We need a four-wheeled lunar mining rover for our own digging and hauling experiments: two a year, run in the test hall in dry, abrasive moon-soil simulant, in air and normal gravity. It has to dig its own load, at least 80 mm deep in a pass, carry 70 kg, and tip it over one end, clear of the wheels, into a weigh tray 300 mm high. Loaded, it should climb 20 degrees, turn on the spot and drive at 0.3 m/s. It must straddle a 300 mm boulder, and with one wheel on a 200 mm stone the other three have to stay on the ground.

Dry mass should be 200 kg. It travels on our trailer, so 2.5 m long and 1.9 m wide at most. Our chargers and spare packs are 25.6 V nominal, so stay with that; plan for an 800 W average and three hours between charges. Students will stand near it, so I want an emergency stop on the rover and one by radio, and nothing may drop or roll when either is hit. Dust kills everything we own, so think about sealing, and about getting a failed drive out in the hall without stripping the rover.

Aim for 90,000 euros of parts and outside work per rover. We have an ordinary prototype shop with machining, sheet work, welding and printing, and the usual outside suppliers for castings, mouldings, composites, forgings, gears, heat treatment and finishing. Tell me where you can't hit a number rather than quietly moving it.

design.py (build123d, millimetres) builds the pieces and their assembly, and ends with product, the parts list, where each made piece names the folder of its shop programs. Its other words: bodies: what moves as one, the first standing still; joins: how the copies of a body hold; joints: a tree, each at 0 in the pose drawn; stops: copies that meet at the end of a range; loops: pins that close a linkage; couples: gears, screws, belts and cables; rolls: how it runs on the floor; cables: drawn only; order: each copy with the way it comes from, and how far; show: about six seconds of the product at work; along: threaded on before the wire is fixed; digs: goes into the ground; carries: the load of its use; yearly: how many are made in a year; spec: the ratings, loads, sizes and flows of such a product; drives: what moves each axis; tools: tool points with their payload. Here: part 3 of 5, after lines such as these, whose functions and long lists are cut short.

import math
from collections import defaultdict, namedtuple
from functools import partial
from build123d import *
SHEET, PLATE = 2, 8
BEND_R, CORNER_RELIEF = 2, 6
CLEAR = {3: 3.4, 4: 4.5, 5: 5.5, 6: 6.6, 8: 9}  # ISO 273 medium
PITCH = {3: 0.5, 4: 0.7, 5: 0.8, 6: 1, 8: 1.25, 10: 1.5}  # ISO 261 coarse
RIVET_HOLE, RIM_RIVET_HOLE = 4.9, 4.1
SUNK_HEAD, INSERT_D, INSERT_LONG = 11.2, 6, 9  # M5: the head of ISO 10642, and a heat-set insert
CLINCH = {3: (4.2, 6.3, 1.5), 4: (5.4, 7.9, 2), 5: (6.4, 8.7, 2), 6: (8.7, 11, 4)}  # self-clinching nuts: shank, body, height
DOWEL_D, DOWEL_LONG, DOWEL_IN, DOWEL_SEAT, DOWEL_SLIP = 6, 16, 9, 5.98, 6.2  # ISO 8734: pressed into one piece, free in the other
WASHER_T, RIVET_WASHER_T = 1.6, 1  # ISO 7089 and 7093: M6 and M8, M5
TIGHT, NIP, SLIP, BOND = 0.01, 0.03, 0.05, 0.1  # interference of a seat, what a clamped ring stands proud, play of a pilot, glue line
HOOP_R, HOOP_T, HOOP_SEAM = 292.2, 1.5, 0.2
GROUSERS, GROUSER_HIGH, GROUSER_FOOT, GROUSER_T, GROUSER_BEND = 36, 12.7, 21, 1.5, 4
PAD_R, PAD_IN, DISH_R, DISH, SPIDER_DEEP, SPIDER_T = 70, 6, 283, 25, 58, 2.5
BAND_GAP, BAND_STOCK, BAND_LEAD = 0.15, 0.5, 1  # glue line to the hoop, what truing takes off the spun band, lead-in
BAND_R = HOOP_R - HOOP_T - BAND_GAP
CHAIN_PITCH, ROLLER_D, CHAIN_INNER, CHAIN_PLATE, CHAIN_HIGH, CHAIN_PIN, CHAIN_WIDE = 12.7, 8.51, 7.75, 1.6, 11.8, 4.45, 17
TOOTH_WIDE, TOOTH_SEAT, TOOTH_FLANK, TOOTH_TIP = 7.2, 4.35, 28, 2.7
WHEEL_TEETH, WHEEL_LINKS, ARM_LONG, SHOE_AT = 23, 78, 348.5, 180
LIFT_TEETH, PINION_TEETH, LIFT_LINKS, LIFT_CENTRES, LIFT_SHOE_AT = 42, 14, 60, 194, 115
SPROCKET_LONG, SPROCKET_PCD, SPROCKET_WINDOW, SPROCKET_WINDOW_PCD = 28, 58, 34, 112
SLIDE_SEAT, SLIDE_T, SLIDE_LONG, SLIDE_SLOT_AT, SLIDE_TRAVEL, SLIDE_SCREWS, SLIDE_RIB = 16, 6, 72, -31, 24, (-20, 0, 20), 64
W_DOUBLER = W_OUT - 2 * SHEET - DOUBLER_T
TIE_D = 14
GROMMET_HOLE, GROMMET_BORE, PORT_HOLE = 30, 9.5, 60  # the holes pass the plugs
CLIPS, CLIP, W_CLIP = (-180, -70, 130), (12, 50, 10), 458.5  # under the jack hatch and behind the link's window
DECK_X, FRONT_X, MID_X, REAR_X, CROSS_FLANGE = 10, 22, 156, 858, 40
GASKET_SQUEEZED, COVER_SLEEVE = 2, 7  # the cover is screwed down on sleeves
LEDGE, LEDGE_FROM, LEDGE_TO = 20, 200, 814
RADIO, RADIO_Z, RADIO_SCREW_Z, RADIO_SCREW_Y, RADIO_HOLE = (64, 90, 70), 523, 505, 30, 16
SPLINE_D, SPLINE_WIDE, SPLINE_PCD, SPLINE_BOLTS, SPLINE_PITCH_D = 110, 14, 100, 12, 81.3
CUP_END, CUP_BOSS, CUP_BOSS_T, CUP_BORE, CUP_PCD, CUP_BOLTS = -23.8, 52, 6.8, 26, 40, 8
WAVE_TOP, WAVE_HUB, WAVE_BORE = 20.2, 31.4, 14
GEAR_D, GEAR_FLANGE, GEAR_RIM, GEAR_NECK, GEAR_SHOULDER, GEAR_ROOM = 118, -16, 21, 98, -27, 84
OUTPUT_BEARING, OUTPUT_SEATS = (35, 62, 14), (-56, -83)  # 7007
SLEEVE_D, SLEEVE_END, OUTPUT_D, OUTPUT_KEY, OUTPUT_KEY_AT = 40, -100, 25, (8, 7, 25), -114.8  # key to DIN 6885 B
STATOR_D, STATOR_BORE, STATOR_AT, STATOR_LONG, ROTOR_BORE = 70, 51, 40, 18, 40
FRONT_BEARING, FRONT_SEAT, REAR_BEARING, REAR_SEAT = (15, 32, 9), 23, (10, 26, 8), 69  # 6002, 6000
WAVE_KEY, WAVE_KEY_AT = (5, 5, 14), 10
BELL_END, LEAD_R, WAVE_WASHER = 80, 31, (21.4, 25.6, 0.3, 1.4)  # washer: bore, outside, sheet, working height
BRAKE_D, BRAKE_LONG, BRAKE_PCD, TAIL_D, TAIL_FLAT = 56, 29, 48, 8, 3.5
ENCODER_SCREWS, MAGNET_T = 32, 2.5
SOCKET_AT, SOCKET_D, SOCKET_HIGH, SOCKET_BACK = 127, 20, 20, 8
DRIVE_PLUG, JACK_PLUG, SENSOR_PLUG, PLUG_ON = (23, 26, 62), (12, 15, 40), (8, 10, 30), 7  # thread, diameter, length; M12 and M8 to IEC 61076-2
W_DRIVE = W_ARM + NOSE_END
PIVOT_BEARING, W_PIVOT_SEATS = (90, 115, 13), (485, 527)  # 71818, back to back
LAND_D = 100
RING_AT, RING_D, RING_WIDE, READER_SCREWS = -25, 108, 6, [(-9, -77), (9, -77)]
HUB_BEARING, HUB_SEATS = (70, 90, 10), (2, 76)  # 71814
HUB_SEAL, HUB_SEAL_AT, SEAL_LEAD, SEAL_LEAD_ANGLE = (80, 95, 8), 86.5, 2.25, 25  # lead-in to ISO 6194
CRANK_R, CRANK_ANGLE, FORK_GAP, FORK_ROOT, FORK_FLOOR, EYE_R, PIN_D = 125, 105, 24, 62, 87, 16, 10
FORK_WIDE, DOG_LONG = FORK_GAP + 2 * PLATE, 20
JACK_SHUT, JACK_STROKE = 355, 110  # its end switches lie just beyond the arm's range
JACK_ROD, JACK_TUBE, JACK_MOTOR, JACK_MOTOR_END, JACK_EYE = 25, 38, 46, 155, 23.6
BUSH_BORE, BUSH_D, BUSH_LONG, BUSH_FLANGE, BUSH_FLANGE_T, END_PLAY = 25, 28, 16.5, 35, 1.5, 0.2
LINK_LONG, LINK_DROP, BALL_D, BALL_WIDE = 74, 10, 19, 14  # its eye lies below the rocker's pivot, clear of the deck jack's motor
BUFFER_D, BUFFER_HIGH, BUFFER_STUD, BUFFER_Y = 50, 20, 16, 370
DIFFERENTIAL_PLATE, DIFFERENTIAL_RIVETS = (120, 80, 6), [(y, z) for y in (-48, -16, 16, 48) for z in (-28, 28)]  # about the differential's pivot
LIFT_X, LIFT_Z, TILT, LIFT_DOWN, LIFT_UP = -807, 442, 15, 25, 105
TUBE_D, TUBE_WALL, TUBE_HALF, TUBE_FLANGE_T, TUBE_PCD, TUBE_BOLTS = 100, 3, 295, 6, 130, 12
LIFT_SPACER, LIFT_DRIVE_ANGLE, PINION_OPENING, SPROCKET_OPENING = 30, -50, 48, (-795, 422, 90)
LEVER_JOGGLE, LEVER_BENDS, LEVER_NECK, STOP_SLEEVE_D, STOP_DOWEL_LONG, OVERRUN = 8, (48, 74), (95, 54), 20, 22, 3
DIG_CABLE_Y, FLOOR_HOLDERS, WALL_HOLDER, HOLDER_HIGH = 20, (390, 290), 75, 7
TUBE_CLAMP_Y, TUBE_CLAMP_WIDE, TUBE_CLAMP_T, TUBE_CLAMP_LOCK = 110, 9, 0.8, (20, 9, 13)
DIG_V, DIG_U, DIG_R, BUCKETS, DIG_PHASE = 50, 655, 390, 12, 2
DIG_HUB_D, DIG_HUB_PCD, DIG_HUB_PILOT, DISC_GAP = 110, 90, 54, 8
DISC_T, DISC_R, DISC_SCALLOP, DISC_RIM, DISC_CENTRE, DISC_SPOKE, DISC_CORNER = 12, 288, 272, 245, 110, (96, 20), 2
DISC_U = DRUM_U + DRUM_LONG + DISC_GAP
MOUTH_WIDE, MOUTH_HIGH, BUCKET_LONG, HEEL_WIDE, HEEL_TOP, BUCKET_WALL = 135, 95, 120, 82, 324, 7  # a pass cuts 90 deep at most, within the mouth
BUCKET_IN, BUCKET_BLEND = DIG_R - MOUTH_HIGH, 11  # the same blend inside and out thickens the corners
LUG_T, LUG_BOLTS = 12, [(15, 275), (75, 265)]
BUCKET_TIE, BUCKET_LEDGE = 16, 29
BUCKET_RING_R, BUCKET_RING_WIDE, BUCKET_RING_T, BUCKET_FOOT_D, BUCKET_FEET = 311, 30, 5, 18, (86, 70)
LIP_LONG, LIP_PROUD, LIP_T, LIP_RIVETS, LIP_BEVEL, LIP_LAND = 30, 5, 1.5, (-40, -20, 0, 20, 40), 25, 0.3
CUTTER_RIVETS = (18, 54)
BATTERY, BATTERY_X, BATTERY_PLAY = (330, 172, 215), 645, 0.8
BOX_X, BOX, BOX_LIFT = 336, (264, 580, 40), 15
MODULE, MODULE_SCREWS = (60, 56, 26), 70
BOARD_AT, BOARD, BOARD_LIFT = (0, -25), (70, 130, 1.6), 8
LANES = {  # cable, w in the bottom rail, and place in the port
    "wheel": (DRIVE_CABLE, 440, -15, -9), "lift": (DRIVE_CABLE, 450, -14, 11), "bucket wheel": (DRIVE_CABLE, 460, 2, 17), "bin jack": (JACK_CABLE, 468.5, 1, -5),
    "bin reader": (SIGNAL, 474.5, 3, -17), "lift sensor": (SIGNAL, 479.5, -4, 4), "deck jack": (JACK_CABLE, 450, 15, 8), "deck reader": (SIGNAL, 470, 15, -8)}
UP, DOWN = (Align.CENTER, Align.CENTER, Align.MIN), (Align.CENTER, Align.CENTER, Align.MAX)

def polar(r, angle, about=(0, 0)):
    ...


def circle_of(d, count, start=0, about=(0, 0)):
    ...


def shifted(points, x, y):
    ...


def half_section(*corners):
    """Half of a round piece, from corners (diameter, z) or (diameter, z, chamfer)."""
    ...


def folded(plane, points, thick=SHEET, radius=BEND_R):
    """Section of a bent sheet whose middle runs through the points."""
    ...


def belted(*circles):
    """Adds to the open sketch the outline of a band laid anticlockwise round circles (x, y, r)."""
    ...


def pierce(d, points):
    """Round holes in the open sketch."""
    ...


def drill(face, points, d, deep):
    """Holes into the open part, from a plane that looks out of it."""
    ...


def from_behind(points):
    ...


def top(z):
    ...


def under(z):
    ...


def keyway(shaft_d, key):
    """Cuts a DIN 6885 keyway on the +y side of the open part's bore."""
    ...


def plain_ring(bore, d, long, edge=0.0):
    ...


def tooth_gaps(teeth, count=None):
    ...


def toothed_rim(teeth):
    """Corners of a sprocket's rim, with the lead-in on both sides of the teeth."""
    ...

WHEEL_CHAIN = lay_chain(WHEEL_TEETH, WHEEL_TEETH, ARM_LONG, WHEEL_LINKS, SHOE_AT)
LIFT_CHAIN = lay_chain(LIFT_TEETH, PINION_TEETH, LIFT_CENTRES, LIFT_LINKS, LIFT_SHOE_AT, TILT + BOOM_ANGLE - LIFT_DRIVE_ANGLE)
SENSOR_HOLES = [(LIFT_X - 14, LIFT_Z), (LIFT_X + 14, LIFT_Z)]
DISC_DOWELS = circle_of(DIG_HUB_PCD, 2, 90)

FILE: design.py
def make_bucket_hub():
    """Its collar runs close over the seal, as a labyrinth; the disc lies behind its flange."""
    face, end = DISC_GAP + DISC_T, SPROCKET_LONG
    with BuildPart() as hub:
        revolve(half_section((OUTPUT_D, 0, 0.5), (DIG_HUB_PILOT, 0, 1), (DIG_HUB_PILOT, face), (DIG_HUB_D, face, 0.5), (DIG_HUB_D, end, 0.5), (OUTPUT_D, end, 0.5)), Axis.Z)
        keyway(OUTPUT_D, OUTPUT_KEY)
        drill(top(end), circle_of(DIG_HUB_PCD, 6), CLEAR[6], end - face)
        drill(top(end), DISC_DOWELS, DOWEL_SEAT, end - face)
    return hub.part


def make_bucket_disc():
    root, tip = (wide / 2 for wide in DISC_SPOKE)
    with BuildPart() as disc:
        with BuildSketch(mode=Mode.PRIVATE) as windows:
            Circle(DISC_RIM)
            Circle(DISC_CENTRE, mode=Mode.SUBTRACT)
            for k in range(6):
                Polygon((0, -root), (DISC_R, -tip), (DISC_R, tip), (0, root), align=None, rotation=60 * k, mode=Mode.SUBTRACT)
            fillet(windows.vertices(), 12)
        with BuildSketch() as outline:
            Circle(DISC_R)
            pierce(80, circle_of(2 * DISC_SCALLOP + 80, BUCKETS, 96))
            fillet(outline.vertices(), DISC_CORNER)
            pierce(DIG_HUB_PILOT + 0.3, [(0, 0)])
            pierce(6, circle_of(DIG_HUB_PCD, 6))
            pierce(DOWEL_SLIP, DISC_DOWELS)
            for x, y in LUG_BOLTS:
                pierce(6, circle_of(2 * math.hypot(x, y), BUCKETS, math.degrees(math.atan2(y, x))))
            add(windows.sketch, mode=Mode.SUBTRACT)
        extrude(amount=DISC_T)
    return disc.part


BUCKET_MID = DIG_U - DISC_U
BUCKET_BACK = Plane((0, DIG_R - 4, BUCKET_MID), (BUCKET_LONG, HEEL_TOP - DIG_R + 4, 0), (DIG_R - 4 - HEEL_TOP, BUCKET_LONG, 0))  # the outer face, from the middle of the mouth
BUCKET_TAPER = (MOUTH_WIDE - HEEL_WIDE) / 2 / BUCKET_LONG
BUCKET_CHEEK = Plane((0, BUCKET_IN, BUCKET_MID + MOUTH_WIDE / 2), (1, 0, -BUCKET_TAPER), (BUCKET_TAPER, 0, 1))  # the leading side, from the mouth's inner corner
BUCKET_RING_Z = BUCKET_MID - MOUTH_WIDE / 2
LIP_HOLES, CUTTER_HOLES = ([(LIP_LONG / 2, y) for y in rivets] for rivets in (LIP_RIVETS, CUTTER_RIVETS))
FOOT_HOLES = [polar(BUCKET_RING_R, angle) for angle in BUCKET_FEET]


def bucket_section(x, wall):
    """The scoop across its path, x behind the mouth, before its inner side is cut round."""
    high, low = DIG_R - 4 + (HEEL_TOP - DIG_R + 4) * x / BUCKET_LONG - wall / BUCKET_BACK.z_dir.Y, DISC_RIM
    with BuildSketch(Plane((x, (high + low) / 2, BUCKET_MID), (0, 1, 0), (1, 0, 0))) as section:
        Rectangle(high - low, MOUTH_WIDE - 2 * (BUCKET_TAPER * x + wall / BUCKET_CHEEK.z_dir.Z))
    return section.sketch


def scoop(wall):
    with BuildPart() as body:
        loft([bucket_section(0, wall), bucket_section(BUCKET_LONG - wall, wall)], ruled=True)
        fillet([e for e in body.edges() if e.center().X > 1 and e.center().Y > DISC_RIM + 1], BUCKET_BLEND)
    return body.part


def make_bucket():
    """Drawn in place on the disc, whose face is z = 0; the mouth looks to -x.

    It is open toward the hub, but for a tie across the mouth and a ledge on the lug, and stands on the bucket ring with two feet.
    """
    outside, inside = scoop(0), scoop(BUCKET_WALL)
    with BuildPart() as floor:
        Cylinder(BUCKET_IN + BUCKET_WALL, 3 * MOUTH_WIDE)
        add(scoop(BUCKET_WALL / 2), mode=Mode.INTERSECT)
        with BuildSketch(Plane.XZ):
            with Locations((BUCKET_TIE, -BUCKET_LEDGE)):
                RectangleRounded(2 * BUCKET_LONG, MOUTH_WIDE, 12, align=(Align.MIN, Align.MAX))
        extrude(amount=-DIG_R, mode=Mode.SUBTRACT)
    with BuildPart() as bucket:
        add(outside)
        with Locations(*[(x, y, BUCKET_RING_Z) for x, y in FOOT_HOLES]):
            Cylinder(BUCKET_FOOT_D / 2, MOUTH_WIDE / 2, align=UP)
        add(inside, mode=Mode.SUBTRACT)
        add(floor.part)
        Cylinder(BUCKET_IN, 3 * MOUTH_WIDE, mode=Mode.SUBTRACT)
        with BuildSketch():
            belted((*LUG_BOLTS[0], 11), (*LUG_BOLTS[1], 11), (*polar(BUCKET_IN + 2, 70), 4), (*polar(BUCKET_IN + 2, 89), 4))
            pierce(CLEAR[6], LUG_BOLTS)
        extrude(amount=-LUG_T)
        drill(under(BUCKET_RING_Z), from_behind(FOOT_HOLES), INSERT_D, INSERT_LONG + 1)
        drill(BUCKET_BACK, LIP_HOLES, RIVET_HOLE, BUCKET_WALL + 1)
        drill(BUCKET_CHEEK, CUTTER_HOLES, RIVET_HOLE, BUCKET_WALL + 1)
    return bucket.part


def make_bucket_ring():
    """Ties the buckets' trailing sides together, so that none hangs on its lug alone; z = 0 lies on their feet"""
    with BuildPart() as ring:
        Cylinder(BUCKET_RING_R + BUCKET_RING_WIDE / 2, BUCKET_RING_T, align=UP)
        Hole(BUCKET_RING_R - BUCKET_RING_WIDE / 2)
        with Locations(*[(x, y, BUCKET_RING_T) for angle in BUCKET_FEET for x, y in circle_of(2 * BUCKET_RING_R, BUCKETS, -angle)]):
            CounterSinkHole(CLEAR[5] / 2, SUNK_HEAD / 2, counter_sink_angle=90)
    return ring.part


def blade(corners, holes):
    """Hard strip whose bevelled edge stands ahead of the bucket's mouth."""
    with BuildPart() as strip:
        with BuildSketch():
            Polygon(*corners, align=None)
            pierce(RIVET_HOLE, holes)
        extrude(amount=LIP_T)
        with Locations(Location((-LIP_PROUD, 0, LIP_LAND), (0, -LIP_BEVEL, 0))):
            Box(LIP_LONG, 2 * MOUTH_WIDE, 2 * LIP_T, align=UP, mode=Mode.SUBTRACT)
    return strip.part


def make_cutting_lip():
    half, taper = MOUTH_WIDE / 2 + 0.5, LIP_LONG * BUCKET_TAPER
    return blade([(-LIP_PROUD, -half), (LIP_LONG - LIP_PROUD, taper - half), (LIP_LONG - LIP_PROUD, half - taper), (-LIP_PROUD, half)], LIP_HOLES)


def make_side_cutter():
    """On the leading side, which slices the bank as the rover drives on"""
    high, taper = MOUTH_HIGH - 1, LIP_LONG * (DIG_R - HEEL_TOP) / BUCKET_LONG
    return blade([(-LIP_PROUD, 1), (LIP_LONG - LIP_PROUD, 1), (LIP_LONG - LIP_PROUD, high - taper), (-LIP_PROUD, high)], CUTTER_HOLES)


# ======== Bought parts
CAP_HEADS = {3: (5.5, 2.5), 4: (7, 3), 5: (8.5, 4), 6: (10, 5), 8: (13, 6)}  # ISO 4762: head, key
BUTTON_HEADS = {4: (7.6, 2.2, 2.5), 5: (9.5, 2.75, 3), 6: (10.5, 3.3, 4), 8: (14, 4.4, 5)}  # ISO 7380: head, height, key


def hexagon(z, across_flats):
    with BuildSketch(top(z)) as sketch:
        RegularPolygon(across_flats / 2, 6, major_radius=False)
    return sketch.sketch


def make_cap_screw(d, long):
    head, key = CAP_HEADS[d]
    with BuildPart() as screw:
        revolve(half_section((0, -long), (d, -long), (d, 0), (head, 0), (head, d), (0, d)), Axis.Z)
        extrude(hexagon(d, key), -0.55 * d, mode=Mode.SUBTRACT)
    return screw.part


def make_button_screw(d, long):
    head, high, key = BUTTON_HEADS[d]
    with BuildPart() as screw:
        revolve(half_section((0, -long), (d, -long), (d, 0), (head, 0), (0.88 * head, 0.5 * high), (1.25 * key, high), (0, high)), Axis.Z)
        extrude(hexagon(high, key), -0.6 * high, mode=Mode.SUBTRACT)
    return screw.part


def make_sunk_screw(long):
    """ISO 10642, M5."""
    with BuildPart() as screw:
        revolve(half_section((0, -long), (5, -long), (5, (5 - SUNK_HEAD) / 2), (SUNK_HEAD, 0), (0, 0)), Axis.Z)
        extrude(hexagon(0, 3), -2, mode=Mode.SUBTRACT)
    return screw.part


def make_shoulder_screw(long):
    """ISO 7379, 10, M8."""
    with BuildPart() as screw:
        revolve(half_section((0, -long - 13), (8, -long - 13, 0.6), (8, -long), (PIN_D - 0.03, -long), (PIN_D - 0.03, 0), (16, 0), (16, 7, 0.6), (0, 7)), Axis.Z)
        extrude(hexagon(7, 5), -4, mode=Mode.SUBTRACT)
    return screw.part


def make_nut(d, across_flats, high, collar=0.0):
    with BuildPart() as nut:
        extrude(hexagon(0, across_flats), high)
        if collar:
            Cylinder(0.45 * across_flats, high + collar, align=UP)
        Hole(d / 2)
    return nut.part


def make_blind_rivet(d, head, grip):
    """As set."""
    with BuildPart() as rivet:
        revolve(half_section((0, -grip - 4), (d, -grip - 4), (d + 1.8, -grip - 1), (d, -grip), (d, 0), (head, 0), (d, 1.4), (0, 1.4)), Axis.Z)
    return rivet.part


def make_lifting_eye():
    """DIN 580, M10."""
    with BuildPart() as eye:
        revolve(half_section((0, -17), (10, -17, 1), (10, 0), (25, 0), (25, 4), (16, 8), (0, 8)), Axis.Z)
        with Locations((0, 0, 24)):
            Torus(17.5, 5, rotation=(90, 0, 0))
    return eye.part


def bearing_ring(size, outer):
    """One ring of a ball bearing; the row of balls is drawn as a ridge on the inner one"""
    bore, d, wide = size
    mid, ball = (bore + d) / 2, 0.14 * (d - bore)
    land, ridge, face = (mid + 1.2 * ball, mid + 2 * ball + 0.08, d) if outer else (mid - 1.2 * ball, mid + 2 * ball, bore)
    groove = [(land, wide / 2 - 0.4 * ball - 0.04), (ridge, wide / 2), (land, wide / 2 + 0.4 * ball + 0.04)]
    row = [(land, wide / 2 - ball), (mid, wide / 2 - ball), (ridge, wide / 2), (mid, wide / 2 + ball), (land, wide / 2 + ball)]
    with BuildPart() as ring:
        revolve(half_section((face, 0, 0.4), (land, 0), *(groove if outer else row), (land, wide), (face, wide, 0.4)), Axis.Z)
    return ring.part


def shielded_ring(size, outer):
    bore, d, wide = size
    return plain_ring(bore + 0.35 * (d - bore), d, wide, 0.3) if outer else plain_ring(bore, bore + 0.32 * (d - bore), wide)


def make_clinch_nut(d):
    shank, body, high = CLINCH[d]
    with BuildPart() as nut:
        revolve(half_section((d, -0.9), (shank, -0.9), (shank, 0), (body, 0), (body, high), (d, high)), Axis.Z)
    return nut.part


def make_insert():
    with BuildPart() as insert:
        Cylinder(INSERT_D / 2, INSERT_LONG, align=DOWN)
        Hole(5 / 2)
    return insert.part


def make_cable_clip():
    long, wide, high = CLIP
    side = wide / 2 + 0.75
    with BuildPart() as clip:
        extrude(folded(Plane.YZ, [(-side - 9, 0.75), (-side, 0.75), (-side, high + 0.75), (side, high + 0.75), (side, 0.75), (side + 9, 0.75)], 1.5, 0.5), long / 2, both=True)
    return clip.part


def make_lip_seal(shaft, d, wide):
    with BuildPart() as seal:
        revolve(half_section((d, 0), (d, wide), (d - 3, wide), (d - 3, 1.5), (shaft + 5, 1.5), (shaft + 3, wide - 1), (shaft, wide - 1), (shaft, wide - 2), (shaft + 2, 0)), Axis.Z)
    return seal.part


def make_flanged_bush():
    with BuildPart() as bush:
        revolve(half_section((BUSH_BORE, BUSH_FLANGE_T), (BUSH_FLANGE, BUSH_FLANGE_T), (BUSH_FLANGE, 0), (BUSH_D + 0.03, 0), (BUSH_D + 0.03, BUSH_FLANGE_T - BUSH_LONG, 0.5), (BUSH_BORE, BUSH_FLANGE_T - BUSH_LONG)), Axis.Z)
    return bush.part


def make_key(key):
    with BuildPart() as bar:
        with BuildSketch(Plane((0, 0, 0), (0, 0, 1), (0, 1, 0))):
            SlotOverall(key[2], key[0])
        extrude(amount=key[1])
    return bar.part


def make_square_key(key):
    wide, high, long = key
    with BuildPart() as bar:
        Box(long, wide, high, align=UP)
        chamfer(bar.edges(), 0.3)
    return bar.part


def make_dowel(long):
    with BuildPart() as dowel:
        revolve(half_section((0, 0), (DOWEL_D, 0, 0.6), (DOWEL_D, long, 0.6), (0, long)), Axis.Z)
    return dowel.part


def make_wave_washer():
    """Three waves, at the working height."""
    bore, d, sheet, high = WAVE_WASHER
    rims = [Edge.make_spline([(*polar(r, a), (high - sheet) * math.cos(math.radians(1.5 * a)) ** 2) for a in range(0, 360, 10)], periodic=True) for r in (bore / 2, d / 2)]
    with BuildPart() as washer:
        extrude(Face.make_surface_from_curves(*rims), sheet, dir=(0, 0, 1))
    return washer.part


def make_circular_spline():
    with BuildPart() as ring:
        revolve(half_section((SPLINE_PITCH_D + 0.2, 0), (SPLINE_D, 0, 1), (SPLINE_D, SPLINE_WIDE, 1), (SPLINE_PITCH_D + 0.2, SPLINE_WIDE)), Axis.Z)
        drill(top(SPLINE_WIDE), circle_of(SPLINE_PCD, SPLINE_BOLTS), CLEAR[5], SPLINE_WIDE)
    return ring.part


def make_flexspline():
    d, low = SPLINE_PITCH_D - 0.6, CUP_END
    with BuildPart() as cup:
        revolve(half_section((CUP_BORE, low, 0.5), (CUP_BOSS, low), (CUP_BOSS, low + 0.5), (d - 8, low + 0.5), (d - 1, low + 4), (d - 1, -1), (d, 0), (d, SPLINE_WIDE), (d - 3, SPLINE_WIDE), (d - 3, low + 4.5),
                             (d - 9, low + 1.5), (CUP_BOSS, low + 1.5), (CUP_BOSS, low + CUP_BOSS_T), (CUP_BORE, low + CUP_BOSS_T)), Axis.Z)
        drill(top(low + CUP_BOSS_T), circle_of(CUP_PCD, CUP_BOLTS), CLEAR[8], CUP_BOSS_T)
    return cup.part


def make_wave_generator():
    d, face = SPLINE_PITCH_D - 4, SPLINE_WIDE - 0.3
    with BuildPart() as plug:
        revolve(half_section((WAVE_BORE, 0), (d, 0), (d, face), (d - 6, face), (d - 6, 9), (d - 15, 9), (d - 15, face), (WAVE_HUB, face), (WAVE_HUB, WAVE_TOP), (WAVE_BORE, WAVE_TOP, 0.2)), Axis.Z)
        keyway(WAVE_BORE, WAVE_KEY)
    return plug.part


def make_motor_stator():
    outer, inner = STATOR_D - 5, STATOR_BORE + 2.6
    with BuildPart() as stator:
        revolve(half_section((inner, -5, 1), (outer, -5, 1), (outer, 0), (STATOR_D, 0, 0.3), (STATOR_D, STATOR_LONG), (outer, STATOR_LONG), (outer, STATOR_LONG + 6), (inner, STATOR_LONG + 6), (inner, STATOR_LONG),
                             (STATOR_BORE, STATOR_LONG), (STATOR_BORE, 0), (inner, 0)), Axis.Z)
        with PolarLocations(STATOR_BORE / 2, 18):
            Box(2.4, 1.2, STATOR_LONG, align=UP, mode=Mode.SUBTRACT)
    return stator.part


def make_brake_body():
    """Friction flange, spacer sleeves, armature and coil."""
    screws = circle_of(BRAKE_PCD, 3, 60)
    with BuildPart() as brake:
        Cylinder(BRAKE_D / 2, 2, align=UP)
        revolve(half_section((16, 7.2), (BRAKE_D, 7.2), (BRAKE_D, 10), (BRAKE_D - 2, 10.2), (BRAKE_D, 10.4), (BRAKE_D, BRAKE_LONG, 0.5), (16, BRAKE_LONG)), Axis.Z)
        with Locations(*screws):
            Cylinder(2.75, 8, align=UP)
        drill(top(BRAKE_LONG), screws, 3.2, BRAKE_LONG)
        drill(top(2), [(0, 0)], 16, 2)
        drill(top(BRAKE_LONG), circle_of(ENCODER_SCREWS, 2, 90), 3, 6)
    return brake.part


def make_brake_disc():
    with BuildPart() as disc:
        revolve(half_section((0, 2.05), (41, 2.05), (41, 7.15), (14, 7.15), (14, 12), (0, 12)), Axis.Z)
        with BuildSketch():
            Circle(TAIL_D / 2)
            with Locations((0, TAIL_FLAT + 0.03)):
                Rectangle(TAIL_D, TAIL_D, align=(Align.CENTER, Align.MIN), mode=Mode.SUBTRACT)
        extrude(amount=12, mode=Mode.SUBTRACT)
    return disc.part


def make_motor_encoder():
    with BuildPart() as encoder:
        with BuildSketch():
            SlotCenterToCenter(ENCODER_SCREWS, 8, rotation=90)
            pierce(3.2, circle_of(ENCODER_SCREWS, 2, 90))
        extrude(amount=2)
        Cylinder(11, 7, align=UP)
        drill(under(0), [(0, 0)], 10, MAGNET_T + 1)
    return encoder.part


def make_encoder_magnet():
    with BuildPart() as magnet:
        Cylinder(3, MAGNET_T, align=UP)
    return magnet.part


def make_drive_socket():
    d = DRIVE_PLUG[0]
    with BuildPart() as socket:
        revolve(half_section((0, -SOCKET_BACK), (SOCKET_D, -SOCKET_BACK, 0.8), (SOCKET_D, 0), (d, 0), (d, SOCKET_HIGH, 0.5), (d - 4, SOCKET_HIGH), (d - 4, 6), (0, 6)), Axis.Z)
        extrude(hexagon(0, 25), 4)
    return socket.part


def make_plug(thread_d, d, long):
    """A straight plug; z = 0 is its socket's end, over which its ring nut screws."""
    with BuildPart() as plug:
        revolve(half_section((thread_d, -PLUG_ON), (d, -PLUG_ON, 0.5), (d, long / 4), (d - 2, long / 4), (d - 2, long - PLUG_ON, 1), (0, long - PLUG_ON), (0, 0), (thread_d, 0)), Axis.Z)
    return plug.part


JACK_SOCKET = Plane((-JACK_MOTOR, 0, JACK_MOTOR_END + PLUG_ON + 2))  # the sockets' ends, looking out
READER_SOCKET = Plane((0, READER_SCREWS[0][1] - PLUG_ON - 10, 8), (1, 0, 0), (0, -1, 0))
SENSOR_SOCKET = Plane((-21 - PLUG_ON, 0, 7), (0, 1, 0), (-1, 0, 0))


def socket_boss(end, plug):
    """Adds a threaded socket to the open part."""
    with Locations(end.location):
        Cylinder(plug[0] / 2, PLUG_ON + 3, align=DOWN)


def make_angle_reader():
    """Drawn about the shoulder's axis, standing on z = 0."""
    with BuildPart() as reader:
        with Locations((0, READER_SCREWS[0][1], 0)):
            Box(28, 16, 16, align=UP)
        with Locations((0, -RING_D / 2 - 0.6, W_DOUBLER - W_DRIVE + RING_AT - 0.5)):
            Box(14, 16, 7, align=(Align.CENTER, Align.MAX, Align.MIN))
        drill(top(16), READER_SCREWS, 3.2, 16)
        socket_boss(READER_SOCKET, SENSOR_PLUG)
    return reader.part


def make_lift_sensor():
    with BuildPart() as sensor:
        revolve(half_section((0, 0), (38, 0), (38, 14, 1), (22, 14), (22, 22, 1), (0, 22)), Axis.Z)
        drill(under(0), shifted(SENSOR_HOLES, -LIFT_X, -LIFT_Z), 4, 8)
        socket_boss(SENSOR_SOCKET, SENSOR_PLUG)
    return sensor.part


def make_hub_sprocket(teeth, hub):
    half = TOOTH_WIDE / 2
    with BuildPart() as sprocket:
        revolve(half_section((OUTPUT_D, -half), *toothed_rim(teeth), (hub, half), (hub, SPROCKET_LONG - half, 0.5), (OUTPUT_D, SPROCKET_LONG - half, 0.5)), Axis.Z)
        extrude(tooth_gaps(teeth), half, both=True, mode=Mode.SUBTRACT)
        keyway(OUTPUT_D, OUTPUT_KEY)
    return sprocket.part


def make_chain(pins):
    links = [Location(((a[0] + b[0]) / 2, (a[1] + b[1]) / 2), math.degrees(math.atan2(b[1] - a[1], b[0] - a[0]))) for a, b in zip(pins, pins[1:] + pins[:1])]
    with BuildPart() as chain:
        for outer in (0, 1):
            z = CHAIN_INNER / 2 + outer * (CHAIN_PLATE + 0.1)
            with BuildSketch(top(z), top(-z - CHAIN_PLATE)):
                with Locations(*links[outer::2]):
                    SlotCenterToCenter(CHAIN_PITCH, CHAIN_HIGH - outer)
            extrude(amount=CHAIN_PLATE)
        with Locations(*pins):
            Cylinder(ROLLER_D / 2, CHAIN_INNER)
            Cylinder(CHAIN_PIN / 2, CHAIN_WIDE)
    return chain.part


def make_jack_body():
    """Gearbox, motor and tube; the rear pin lies along y at the origin and the rod points to +z."""
    mouth = JACK_SHUT - 32
    with BuildPart() as jack:
        with BuildSketch(top(20)):
            with Locations((-JACK_MOTOR / 2, 0)):
                SlotCenterToCenter(JACK_MOTOR, JACK_MOTOR + 6)
        extrude(amount=43)
        chamfer(jack.edges().group_by(Axis.Z)[0] + jack.edges().group_by(Axis.Z)[-1], 2)
        with BuildSketch(Plane.XZ):
            with Locations((0, 11)):
                SlotCenterToCenter(22, 26, rotation=90)
            pierce(PIN_D + 0.05, [(0, 0)])
        extrude(amount=JACK_EYE / 2, both=True)
        revolve(half_section((JACK_ROD + 0.2, 63), (JACK_TUBE, 63), (JACK_TUBE, mouth - 14), (JACK_TUBE + 3, mouth - 14), (JACK_TUBE + 3, mouth), (JACK_ROD + 0.2, mouth)), Axis.Z)
        with Locations((-JACK_MOTOR, 0, 63)):
            Cylinder(JACK_MOTOR / 2 - 2, JACK_MOTOR_END - 63, align=UP)
        socket_boss(JACK_SOCKET, JACK_PLUG)
    return jack.part

def make_jack_rod():
    """The front pin lies along y at the origin."""
    with BuildPart() as rod:
        revolve(half_section((0, 64 - JACK_SHUT), (JACK_ROD, 64 - JACK_SHUT), (JACK_ROD, JACK_ROD / 2, 2), (0, JACK_ROD / 2)), Axis.Z)
        with Locations((0, JACK_EYE, -10), (0, -JACK_EYE, -10)):
            Box(JACK_ROD, JACK_EYE, 80, mode=Mode.SUBTRACT)
        drill(Plane.XZ.offset(JACK_ROD / 2), [(0, 0)], PIN_D + 0.05, JACK_ROD)
    return rod.part


def make_rod_end(male):
    """DIN ISO 12240-4, series K, M10; the ball's bore lies along z and the shank points to +x."""
    with BuildPart() as end:
        with Locations(Plane.YZ.offset(9).location):
            Cylinder(5, 39 if male else 8, align=UP)
        if not male:
            with Locations(Plane.YZ.offset(15).location):
                Cylinder(7.5, 28, align=UP)
            extrude(Plane.YZ * hexagon(36.5, 17), 6.5)
            drill(Plane.YZ.offset(43), [(0, 0)], 10, 20)
        Cylinder(13.5, 10.5)
        Sphere(BALL_D / 2 + 0.04, mode=Mode.SUBTRACT)
    return end.part


def make_rod_end_ball():
    with BuildPart() as ball:
        Sphere(BALL_D / 2)
        Box(BALL_D, BALL_D, BALL_WIDE, mode=Mode.INTERSECT)
        Hole(PIN_D / 2)
    return ball.part


def make_buffer():
    with BuildPart() as buffer:
        revolve(half_section((0, -BUFFER_STUD), (10, -BUFFER_STUD, 0.8), (10, 0), (BUFFER_D, 0), (BUFFER_D, BUFFER_HIGH, 1), (0, BUFFER_HIGH)), Axis.Z)
    return buffer.part


def make_isolating_mount():
    with BuildPart() as mount:
        Cylinder(7.5, BOX_LIFT, align=UP)
        for face in (under(0), top(BOX_LIFT)):
            drill(face, [(0, 0)], 4, 5)
    return mount.part


def make_grommet(hole, bore):
    """Sits in a sheet between z = 0 and its thickness."""
    with BuildPart() as grommet:
        revolve(half_section((bore, -2), (hole + 3, -2), (hole + 3, 0), (hole, 0), (hole, SHEET), (hole + 3, SHEET), (hole + 3, SHEET + 2), (bore, SHEET + 2)), Axis.Z)
    return grommet.part


def make_cable_entry(lanes):
    """Closes round finished leads; its slits aren't drawn"""
    blank = make_grommet(PORT_HOLE + 0.4, 0)
    with BuildPart() as entry:
        add(blank)
        for d, _, x, z in map(LANES.get, lanes):
            drill(top(SHEET + 2), [(x, z)], d + 0.5, SHEET + 4)
    return entry.part


def make_corner_seal():
    """Fills the open corner between two flanges of a cross beam, and laps its web."""
    with BuildPart() as bead:
        Box(CORNER_RELIEF, CORNER_RELIEF, CROSS_FLANGE, align=(Align.MAX, Align.MAX, Align.MIN))
        Box(2 * CORNER_RELIEF, 2 * CORNER_RELIEF, 0.8, align=Align.MAX)
    return bead.part


def make_ledge_seal():
    """Fills the gap between a ledge and a cross beam, level with the gasket's seat."""
    with BuildPart() as bead:
        Box(LEDGE_FROM - MID_X - CROSS_FLANGE, LEDGE, 2 * SHEET, align=DOWN)
    return bead.part


def make_cable_holder():
    """The cable runs along x."""
    with BuildPart() as holder:
        Box(20, 20, 1.5, align=UP)
        with BuildSketch(Plane.YZ):
            with Locations((0, HOLDER_HIGH)):
                Circle(HOLDER_HIGH - 0.5)
                Circle(GROMMET_BORE / 2, mode=Mode.SUBTRACT)
        extrude(amount=3, both=True)
    return holder.part


def make_tube_clamp():
    """A band round the torque tube, which lies along z; the cable runs through its eye along x."""
    with BuildPart() as clamp:
        Cylinder(TUBE_D / 2 + TUBE_CLAMP_T, TUBE_CLAMP_WIDE)
        with Locations(Location((TUBE_D / 2 - TUBE_CLAMP_T, 0), -90)):
            Box(*TUBE_CLAMP_LOCK, align=(Align.CENTER, Align.MIN, Align.CENTER))
        with BuildSketch(Plane.YZ):
            with Locations((-TUBE_D / 2 - HOLDER_HIGH, 0)):
                Circle(HOLDER_HIGH - 0.5)
                Circle(GROMMET_BORE / 2, mode=Mode.SUBTRACT)
        extrude(amount=TUBE_CLAMP_WIDE / 2, both=True)
        Hole(TUBE_D / 2)
    return clamp.part


TERMINALS, TERMINAL_HIGH = [(-135, -50), (-135, 50)], 12


def make_battery():
    with BuildPart() as battery:
        with BuildSketch():
            RectangleRounded(*BATTERY[:2], 8)
        extrude(amount=BATTERY[2])
        chamfer(battery.edges().group_by(Axis.Z)[0] + battery.edges().group_by(Axis.Z)[-1], 2.5)
        with Locations(*[(x, y, BATTERY[2]) for x, y in TERMINALS]):
            Cylinder(11, TERMINAL_HIGH, align=UP)
    return battery.part


MODULE_SIZES = {"Computer": (150, 60), "Contactor": (56, 58), "Fuse holder": (36, 30), "Distribution block": (130, 34), "Inertial unit": (44, 20), "Auxiliary fuse box": (40, 30), "Precharge resistor": (28, 15)}
HEADER_X, HEADER_HIGH = 18, 8


def make_module(name):
    """A cased unit with two fixing ears and its plugs on top."""
    wide, high = MODULE_SIZES.get(name, MODULE[1:])
    with BuildPart() as module:
        with BuildSketch():
            RectangleRounded(MODULE_SCREWS + 10, wide, 4)
            pierce(CLEAR[4], circle_of(MODULE_SCREWS, 2))
        extrude(amount=3)
        Box(MODULE[0], wide, high, align=UP)
        with Locations((-HEADER_X, 0, high), (HEADER_X, 0, high)):
            Box(14, wide - 8, HEADER_HIGH, align=UP)
    return module.part


def make_standoff():
    with BuildPart() as standoff:
        extrude(hexagon(0, 5.5), BOARD_LIFT)
        Cylinder(1.5, 6, align=DOWN)
        drill(top(BOARD_LIFT), [(0, 0)], 3, 6)
    return standoff.part


def make_radio():
    """z = 0 lies on the cross beam, with the cable boss through it; y is up."""
    with BuildPart() as radio:
        with Locations((0, RADIO_Z - RADIO_SCREW_Z, 0)):
            Box(RADIO[1], RADIO[2], RADIO[0], align=UP)
        fillet(radio.edges().filter_by(Axis.Z), 6)
        Cylinder(RADIO_HOLE / 2 - 0.5, 12, align=DOWN)
        drill(under(0), circle_of(2 * RADIO_SCREW_Y, 2), 4, 8)
    return radio.part


def make_panel_switch(head):
    with BuildPart() as switch:
        revolve(half_section((0, -45), (20, -45), (20, -13), (22, -13), (22, 0), (29.5, 0), (29.5, 11, 1), (0, 11)), Axis.Z)
        if head == "mushroom":
            revolve(half_section((0, 11), (20, 11), (20, 20), (40, 20), (40, 32), (30, 38), (0, 39)), Axis.Z)
        elif head == "cap":
            revolve(half_section((0, 11), (27, 11), (27, 20, 2), (0, 20)), Axis.Z)
        else:
            with BuildSketch(top(11)):
                SlotOverall(44, 10, rotation=90)
            extrude(amount=18)
    return switch.part


# ======== The list of pieces
A6061, A7075, A5052, C45, CRMO = "aluminium 6061-T6", "aluminium 7075-T6", "aluminium 5052-H32", "steel C45", "alloy steel 42CrMo4"
CARBON, SPOKE_GREY, DECK_GREY, BIN_BLACK, TREAD, ARAMID, BRIGHT = "#23252c paint", "#3a3b45 paint", "#66666b paint", "#1b1a1f paint", "#6b5d52 paint", "#9c9284 plastic", "aluminium"
pieces, makers = {}, {}


def made(material, finish, *names):
    for name in names:
        folder = name.lower().replace(" ", "_")
        pieces[name], makers[name] = {"folder": folder, "material": material, "finish": finish}, globals()["make_" + folder]


def bought(name, sold_as, maker, material=None, finish=None, grams=None, threads=None):
    facts = {"bought": sold_as, "material": material, "finish": finish, "grams": grams, "threads": threads}
    pieces[name], makers[name] = {k: v for k, v in facts.items() if v}, maker


def thread(d, start, end, male=False, pitch=None):
    return {"male": male, "d": d, "pitch": pitch or PITCH[d], "from": list(start), "to": list(end)}


def socket_thread(end, plug):
    return thread(plug[0], end.origin, end.offset(-PLUG_ON).origin, True, 1)


made(A5052, "#3b3835 paint", "Rim hoop")
made(A6061, TREAD, "Grouser")
made(A5052, BIN_BLACK, "Bin shell", "Bin back", "Bin side", "Drive bridge", "Chute cheek", "Ring chute", "Motor hood", "Hood front")
made(A5052, CARBON, "Front cross beam", "Middle cross beam", "Rear cross beam", "Floor")
made(A5052, DECK_GREY, "Deck strip", "Deck gusset", "Deck cover", "Tail bracket")
made(A5052, BRIGHT, "Battery tray", "Battery strap", "Electronics box")
made(A6061, CARBON, "Outer skin", "Inner skin", "Drive hatch", "Jack hatch", "Lift cover", "Near bottom rail", "Far bottom rail", "End plate", "Arm cover", "Bucket disc", "Bucket ring")
made(A6061, DECK_GREY, "Near top rail", "Far top rail")
made(A6061, SPOKE_GREY, "Inner spider", "Outer spider", "Arm case", "Hub plate", "Shoulder housing")
made(A6061, BRIGHT, "Hub spacer", "Pilot ring", "Hub housing", "Preload ring", "Shoulder packer", "Shoulder doubler", "Motor housing", "End bell", "Motor cap", "Rocker hub", "Pivot collar", "Differential hub",
     "Differential bar", "End rib", "Eye block", "Shoulder tie", "Cross tie", "Lift plate", "Deck ledge", "Bin arm", "Nut ring", "Nut strip", "Shoe slide", "Cross tube", "Tube flange", "Drive drum",
     "Cover rib", "Stop bar", "Pivot spacer", "Differential plate")
made(A7075, BRIGHT, "Axle", "Gear housing", "Bearing spacer", "Seal land", "Crank", "Rocker plate", "Rocker post", "Differential shaft", "Lift post")
made(A7075, CARBON, "Rocker foot")
made(C45, "blackened steel", "Rotor shaft", "Rotor spacer")
made(C45, "zinc steel", "Bucket hub")
made(CRMO, "blackened steel", "Output shaft", "Axle sprocket", "Lift sprocket")
made("structural steel S355", "zinc steel", "Stop lever", "Pin nut", "End washer")
made("stainless steel 304", "stainless steel", "Bearing retainer", "Tube shim")
made("stainless spring steel 301", "stainless steel", "Cutting lip", "Side cutter")
made("stainless steel 420", "ground steel", "Axle sleeve")
made("acetal (POM)", "white plastic", "Chain shoe", "Stop sleeve", "Thrust pad")
made("PA12", ARAMID, "Bucket")
made("foam", "black rubber", "Deck gasket", "Strap pad")
made("felt", "grey felt", "Dust ring")
made("FR4", "green", "Stop board")

# Cap screws are class 12.9 and button screws 10.9, zinc flake coated; those without a lock nut go in with thread locker.
for d, lengths in {3: (6, 8, 20, 35), 4: (10,), 5: (14, 16, 30, 40), 6: (12, 16, 20, 25, 50, 150), 8: (16, 85)}.items():
    for long in lengths:
        bought(f"Cap screw M{d}x{long}", f"ISO4762 M{d}x{long}", partial(make_cap_screw, d, long), finish="zinc steel")
for d, lengths in {4: (6, 8, 10), 5: (8, 10, 16), 6: (10, 12, 20, 25), 8: (16, 20)}.items():
    for long in lengths:
        bought(f"Button screw M{d}x{long}", f"ISO7380 M{d}x{long}", partial(make_button_screw, d, long), finish="zinc steel")
bought("Sunk screw M5x12", "ISO10642 M5x12", partial(make_sunk_screw, 12), finish="zinc steel")
bought("Insert", "INSERT M5x9", make_insert)
bought("Rivet washer", "ISO7089 M5", partial(plain_ring, 5.3, 10, RIVET_WASHER_T))
bought("Washer", "ISO7089 M6", partial(plain_ring, 6.4, 12, WASHER_T))
bought("Large washer", "large washer ISO7093 M6, 18 x 1.6, zinc steel", partial(plain_ring, 6.4, 18, WASHER_T), "steel", "zinc steel", 2.8)
for name, long, grams in (("Dowel", DOWEL_LONG, 3.5), ("Long dowel", STOP_DOWEL_LONG, 4.8)):
    bought(name, f"hardened dowel pin 6 m6 x {long}, steel, ISO 8734", partial(make_dowel, long), "hardened steel, 60 HRC", "ground steel", grams)
bought("Wave washer", "wave spring washer for bearing 6000, 25.6 x 21.4 x 0.3, 2.5 free, 40 N", make_wave_washer, "spring steel", "bright steel", 0.4)
pieces["Wave washer"]["flexible"] = True
bought("Lock nut M6", "ISO7040 M6", partial(make_nut, 6, 10, 5.2, 1.8))
bought("Lock nut M8", "ISO7040 M8", partial(make_nut, 8, 13, 6.8, 2.4))
for d in CLINCH:
    bought(f"Clinch nut M{d}", f"CLINCH M{d}", partial(make_clinch_nut, d))
bought("Cable clip", "self-adhesive nylon harness clamp 50 x 10 with a hinged snap lid", make_cable_clip, "PA6", "white plastic", 2)
bought("Jam nut", "ISO4035 M10", partial(make_nut, 10, 16, 5))
bought("Fork pin", f"shoulder screw ISO 7379 10 x {FORK_WIDE}, M8", partial(make_shoulder_screw, FORK_WIDE), "alloy steel", "blackened steel", 38, [thread(8, (0, 0, -FORK_WIDE), (0, 0, -FORK_WIDE - 13), True)])
bought("Pin washer", "ISO7089 M8", partial(plain_ring, 8.4, 16, WASHER_T))
for name, long, grip in (("Rivet", 8, 2 * SHEET), ("Long rivet", 12, 3 * SHEET), ("Plate rivet", 14, SHEET + DIFFERENTIAL_PLATE[2]), ("Lip rivet", 16, LIP_T + BUCKET_WALL + RIVET_WASHER_T)):
    bought(name, f"sealed blind rivet ISO 16585 4.8 x {long}, stainless A2", partial(make_blind_rivet, 4.8, 9.5, grip), "stainless steel", "stainless steel", 2)
    pieces[name]["set"] = True
bought("Rim rivet", "blind rivet ISO 15983 4 x 10, stainless A2", partial(make_blind_rivet, 4, 8, HOOP_R + SLIP + GROUSER_T - BAND_R - BAND_STOCK + SPIDER_T), "stainless steel", TREAD, 1.3)
pieces["Rim rivet"]["set"] = True
bought("Lifting eye", "eye bolt DIN580 M10, 230 kg, stainless A2", make_lifting_eye, "stainless steel", "stainless steel", 93, [thread(10, (0, 0, -17), (0, 0, 0), True)])
bought("Plug washer", "large washer 4.3 x 20 x 1.5, steel", partial(plain_ring, 4.3, 20, 1.5), "steel", "zinc steel", 3.5)
bought("Ball spacer", "spacer sleeve 10.1 x 13 x 5, steel", partial(plain_ring, 10.1, 13, 5), "steel", "zinc steel", 2)
bought("Link spacer", "spacer sleeve 10.1 x 13 x 8, steel", partial(plain_ring, 10.1, 13, 8), "steel", "zinc steel", 3.3)
bought("Lift spacer", "aluminium spacer 6.4 x 14 x 30", partial(plain_ring, 6.4, TIE_D, LIFT_SPACER), "aluminium", BRIGHT, 10)
bought("Slide spacer", "aluminium spacer 6.4 x 18 x 8", partial(plain_ring, 6.4, 18, SLIDE_SEAT - PLATE), "aluminium", BRIGHT, 5)
bought("Cover sleeve", "aluminium spacer 4.3 x 7 x 2", partial(plain_ring, 4.3, COVER_SLEEVE, GASKET_SQUEEZED), "aluminium", BRIGHT, 0.1)
bought("Output key", "square-ended parallel key DIN6885 B 8 x 7 x 25, steel C45", partial(make_square_key, OUTPUT_KEY), C45, "steel", 11)
bought("Rotor key", "parallel key DIN 6885 A 5 x 5 x 14", partial(make_key, WAVE_KEY), C45, "steel", 2.5)
for name, sold_as, size, grams in (("Output bearing", "angular contact ball bearing 7007, 35 x 62 x 14", OUTPUT_BEARING, 150), ("Hub bearing", "angular contact ball bearing 71814, 70 x 90 x 10", HUB_BEARING, 134),
                                   ("Pivot bearing", "angular contact ball bearing 71818, 25 degrees, 90 x 115 x 13, 25 kN", PIVOT_BEARING, 280), ("Front motor bearing", "BEARING 6002", FRONT_BEARING, 0),
                                   ("Rear motor bearing", "BEARING 6000", REAR_BEARING, 0)):
    ring = shielded_ring if "motor" in name else bearing_ring
    bought(name + " outer", sold_as, partial(ring, size, True), "bearing steel", "ground steel", grams / 2)
    bought(name + " inner", sold_as, partial(ring, size, False), "bearing steel", "ground steel", grams / 2)
bought("Output seal", "rotary shaft seal 40 x 62 x 7, type A, nbr", partial(make_lip_seal, SLEEVE_D, OUTPUT_BEARING[1], 7), "rubber", "black rubber", 24)
bought("Hub seal", "rotary shaft seal 80 x 95 x 8, PTFE lip", partial(make_lip_seal, *HUB_SEAL), "rubber", "black rubber", 37)
bought("Pivot seal", "rotary shaft seal 100 x 115 x 7, PTFE lip", partial(make_lip_seal, LAND_D, PIVOT_BEARING[1], 7), "rubber", "black rubber", 42)
bought("Seal sleeve", "hardened inner ring IR 35 x 40 x 17", partial(plain_ring, OUTPUT_BEARING[0], SLEEVE_D, OUTPUT_SEATS[1] - SLEEVE_END, 0.4), "bearing steel", "ground steel", 39)
bought("Bush", "flanged bush 25 x 28 x 16.5, steel-backed PTFE", make_flanged_bush, "phosphor bronze", "bronze", 20)
REDUCER = "strain wave reducer, cup component set 32, 160 to 1, 137 N m"
bought("Circular spline", REDUCER, make_circular_spline, "cast iron", "grey steel", 445)
bought("Flexspline", REDUCER, make_flexspline, "alloy steel", "bright steel", 178)
bought("Wave generator", REDUCER, make_wave_generator, "bearing steel", "bright steel", 267)
MOTOR = "frameless torque motor 70 x 18, bore 40, 1.25 N m, 3.5 N m peak, 2400 rpm, 24 V winding, 16 A, Hall sensors"
bought("Motor stator", MOTOR, make_motor_stator, "laminated silicon steel", "copper", 273)
bought("Motor rotor", MOTOR, partial(plain_ring, ROTOR_BORE, STATOR_BORE - 1.2, STATOR_LONG), "steel ring with neodymium magnets", "nickel", 112)
BRAKE = "spring-applied brake 1 N m, 24 V, D bore 8, 56 x 29, flange"
bought("Brake body", BRAKE, make_brake_body, "mild steel S235", "zinc steel", 330, [thread(3, (*p, BRAKE_LONG), (*p, BRAKE_LONG - 6)) for p in circle_of(ENCODER_SCREWS, 2, 90)])
bought("Brake disc", BRAKE, make_brake_disc, "steel", "black linings", 25)
bought("Motor encoder", "on-axis magnetic encoder module 22 mm, 12 bit, 5 V", make_motor_encoder, "aluminium", "black plastic", 8)
bought("Encoder magnet", "MAGNET 6x2.5", make_encoder_magnet)
bought("Drive socket", "keyed hybrid panel socket M23, 4 x 30 A and 12 signal contacts, IP67", make_drive_socket, "brass", "nickel", 55,
       threads=[thread(SOCKET_D, (0, 0, 0), (0, 0, -SOCKET_BACK), True, 1.5), socket_thread(top(SOCKET_HIGH), DRIVE_PLUG)])
for name, sold_as, size, grams in (("Drive plug", "keyed hybrid plug M23, 4 x 30 A and 12 signal contacts, IP67", DRIVE_PLUG, 120), ("Jack plug", "keyed plug M12, L-coded, 5 x 12 A, IP67", JACK_PLUG, 22),
                                   ("Sensor plug", "keyed plug M8, 6 contacts, IP67", SENSOR_PLUG, 8)):
    bought(name, sold_as, partial(make_plug, *size), "zinc", "nickel", grams, [thread(size[0], (0, 0, 0), (0, 0, -PLUG_ON), False, 1)])
bought("Angle ring", "magnetic encoder ring 108, bore 98, absolute 18 bit", partial(plain_ring, GEAR_NECK + SLIP, RING_D, RING_WIDE), "mild steel S235", "black", 70)
bought("Angle reader", "magnetic encoder reader, absolute, SSI, 5 V", make_angle_reader, "zinc", "zinc", 32, [socket_thread(READER_SOCKET, SENSOR_PLUG)])
bought("Lift sensor", "on-axis magnetic angle sensor, absolute, with two limit outputs, 5 V", make_lift_sensor, "aluminium", "black plastic", 50,
       [socket_thread(SENSOR_SOCKET, SENSOR_PLUG), *[thread(4, (x - LIFT_X, 0, 0), (x - LIFT_X, 0, 8)) for x, _ in SENSOR_HOLES]])
bought("Drive sprocket", "sprocket 08B-1, 23 teeth, hardened, bore 25, keyway 8", partial(make_hub_sprocket, WHEEL_TEETH, 50), C45, "steel", 570)
bought("Lift pinion", "sprocket 08B-1, 14 teeth, hardened, bore 25, keyway 8", partial(make_hub_sprocket, PINION_TEETH, 42), C45, "steel", 245)
bought("Wheel chain", "roller chain ISO 606 08B-1, 78 links, endless", partial(make_chain, WHEEL_CHAIN.pins), "steel", "grey steel", 693)
bought("Lift chain", "roller chain ISO 606 08B-1, 60 links with connecting link", partial(make_chain, LIFT_CHAIN.pins), "steel", "grey steel", 533)
JACK = f"electric linear actuator 24 V, 6000 N, 5 mm/s, stroke {JACK_STROKE}, solid eyes 23.6 wide, self-locking, end switches, position potentiometer"
bought("Jack body", JACK, make_jack_body, "aluminium", BRIGHT, 1416, [socket_thread(JACK_SOCKET, JACK_PLUG)])
bought("Jack rod", JACK, make_jack_rod, "stainless steel", "chrome", 564)
bought("Male rod end", "rod end ISO 12240-4 series K, M10 male, 14 kN", partial(make_rod_end, True), "steel", "zinc steel", 37, [thread(10, (48, 0, 0), (19, 0, 0), True)])
bought("Male rod end ball", "rod end ISO 12240-4 series K, M10 male, 14 kN", make_rod_end_ball, "bearing steel", "chrome", 17)
bought("Female rod end", "rod end ISO 12240-4 series K, M10 female, 14 kN", partial(make_rod_end, False), "steel", "zinc steel", 55, [thread(10, (43, 0, 0), (23, 0, 0))])
bought("Female rod end ball", "rod end ISO 12240-4 series K, M10 female, 14 kN", make_rod_end_ball, "bearing steel", "chrome", 17)
bought("Buffer", "polyurethane buffer 50 x 20, 80 Shore A, 10 kN at 5 mm, M10 stud", make_buffer, "rubber", "black rubber", 85, [thread(10, (0, 0, 0), (0, 0, -BUFFER_STUD), True)])
bought("Isolating mount", "rubber buffer 15 x 15, M4 female at both ends", make_isolating_mount, "rubber", "black rubber", 6, [thread(4, (0, 0, 0), (0, 0, 5)), thread(4, (0, 0, BOX_LIFT), (0, 0, BOX_LIFT - 5))])
bought("Grommet", "split EPDM grommet for hole 30 and cable 9", partial(make_grommet, GROMMET_HOLE, GROMMET_BORE), "rubber", "black rubber", 1.3)
bought("Blind grommet", "EPDM blind grommet for hole 30", partial(make_grommet, GROMMET_HOLE, 0), "rubber", "black rubber", 1.7)
for name, lanes in (("Near", [lane for lane in LANES if lane != "bucket wheel"]), ("Far", list(LANES))):
    bought(name + " cable entry", f"split cable entry for hole 60, {len(lanes)} ways", partial(make_cable_entry, lanes), "rubber", "black rubber", 18)
bought("Corner seal", "polyurethane sealant", make_corner_seal, "rubber", "black rubber")
bought("Ledge seal", "polyurethane sealant, bead", make_ledge_seal, "rubber", "black rubber")
bought("Cable holder", "self-adhesive nylon cable holder 9.5", make_cable_holder, "PA6", "black plastic", 1)
bought("Tube clamp", "worm-drive band clip 90 to 110 x 9 with a cable eye 9.5, stainless A2", make_tube_clamp, "stainless steel", "stainless steel", 35)
bought("Battery", "LiFePO4 battery 25.6 V 50 Ah, 100 A, with protection board, thermistor and fuse", make_battery, "ABS", "#20304a plastic", 12000)
for name, sold_as, grams, finish in (("Servo drive", "brushless servo drive 24 V, 30 A, 60 A peak, CAN, brake output, encoder inputs", 160, "blue paint"), ("Jack driver", "twin dc motor driver 24 V, 2 x 10 A, CAN, potentiometer and SSI inputs", 130, "red paint"),
                                     ("Converter", "dc-dc converter 24 V to 12 V and 5 V, 60 W", 170, BRIGHT), ("Inertial unit", "inertial measurement unit, 5 V, CAN", 70, "orange paint"),
                                     ("Contactor", "dc contactor 150 A, 24 V coil, with mirror contact", 430, "black plastic"), ("Fuse holder", "fuse holder with 125 A MIDI fuse, 58 V", 60, "black plastic"),
                                     ("Auxiliary fuse box", "twin blade fuse holder with 5 A and 20 A fuses, 58 V", 50, "black plastic"), ("Precharge resistor", "wirewound resistor 10 ohm in an aluminium case, 50 W rating", 35, BRIGHT),
                                     ("Distribution block", "fused distribution block, 12 ways with minus bar, 150 A", 320, "black plastic"), ("Computer", "fanless computer 12 V 25 W, CAN and Ethernet", 700, BRIGHT)):
    bought(name, sold_as, partial(make_module, name), "aluminium", finish, grams)
bought("Standoff", "hexagon standoff M3 x 8, male and female", make_standoff, "brass", "nickel", 1.7, [thread(3, (0, 0, 0), (0, 0, -6), True), thread(3, (0, 0, BOARD_LIFT), (0, 0, BOARD_LIFT - 6))])
bought("Radio", "wireless link with radio stop relay, 12 V, IP67", make_radio, "ABS", "black plastic", 300, [thread(4, (*p, 0), (*p, 8)) for p in circle_of(2 * RADIO_SCREW_Y, 2)])
bought("Stop button", "emergency stop button 22 mm, 40 mm head, twist release, 2 NC", partial(make_panel_switch, "mushroom"), "PA6", "red plastic", 56, [thread(22, (0, 0, 0), (0, 0, -13), True, 1.5)])
bought("Reset button", "push button 22 mm with sealing cap, 1 NO", partial(make_panel_switch, "cap"), "PA6", "blue plastic", 30, [thread(22, (0, 0, 0), (0, 0, -13), True, 1.5)])
bought("Isolator", "battery isolator switch 22 mm, 150 A", partial(make_panel_switch, "handle"), "PA6", "black plastic", 90, [thread(22, (0, 0, 0), (0, 0, -13), True, 1.5)])
bought("Charge socket", "keyed charging socket 22 mm, 2 x 25 A, with cap, IP67", partial(make_panel_switch, "cap"), "PA6", "black plastic", 35, [thread(22, (0, 0, 0), (0, 0, -13), True, 1.5)])
bought("Panel nut", "panel nut M22 x 1.5", partial(make_nut, 22, 27, 6), "PA6", "grey plastic", 4, [thread(22, (0, 0, 0), (0, 0, 6), False, 1.5)])


# ======== Where each copy stands, what it moves with, what holds it and when it goes in
places, bodies = defaultdict(list), defaultdict(list, chassis=[])
joins, joints, loops, couples, drives, stops, order, cables = [], [], [], [], [], [], [], []
sockets = {}
SIDES, ENDS = {-1: "near", 1: "far"}, {-1: "bin", 1: "deck"}
RATIO, RATED, PEAK = 160, 130, 240  # 1.25 N m, and 2.3 at the current limit that guards keys and chains, through the reducer at 65 %
X, Y, Z = Vector(1, 0, 0), Vector(0, 1, 0), Vector(0, 0, 1)
FLIP = Rot(180, 0, 0)


def listed(vector):
    return [round(v, 4) for v in vector]


def along(at):
    return at.z_axis.direction


def up(z):
    return Pos(0, 0, z)


def pattern(at, points, z=0.0, flip=False):
    return [at * Pos(*p, z) * (FLIP if flip else Pos()) for p in points]


def outward(side, w, spot=(0, 0), angle=0.0):
    """A frame at (x, z) whose z looks out of that side; angle runs from +x to +z."""
    c, s = polar(1, angle)
    return Plane((spot[0], side * w, spot[1]), (c, 0, s), (0, side, 0)).location


def inward(side, w, spot=(0, 0), angle=0.0):
    return outward(side, w, spot, angle) * FLIP


def upright(side, w, thick, spot=(0, 0), angle=0.0):
    """The frame of a flat piece drawn in (x, z), which lies from w outward."""
    return outward(side, w, spot, angle) if side < 0 else inward(side, w + thick, spot, angle)


def hinge(name, on, at, axis, **more):
    joints.append({"name": name, "type": "hinge", "on": on, "moves": name, "at": listed(at), "axis": listed(axis), **more})


def place(piece, at, body):
    places[piece].append(at)
    bodies[body].append(f"{piece}-{len(places[piece])}")
    return bodies[body][-1]
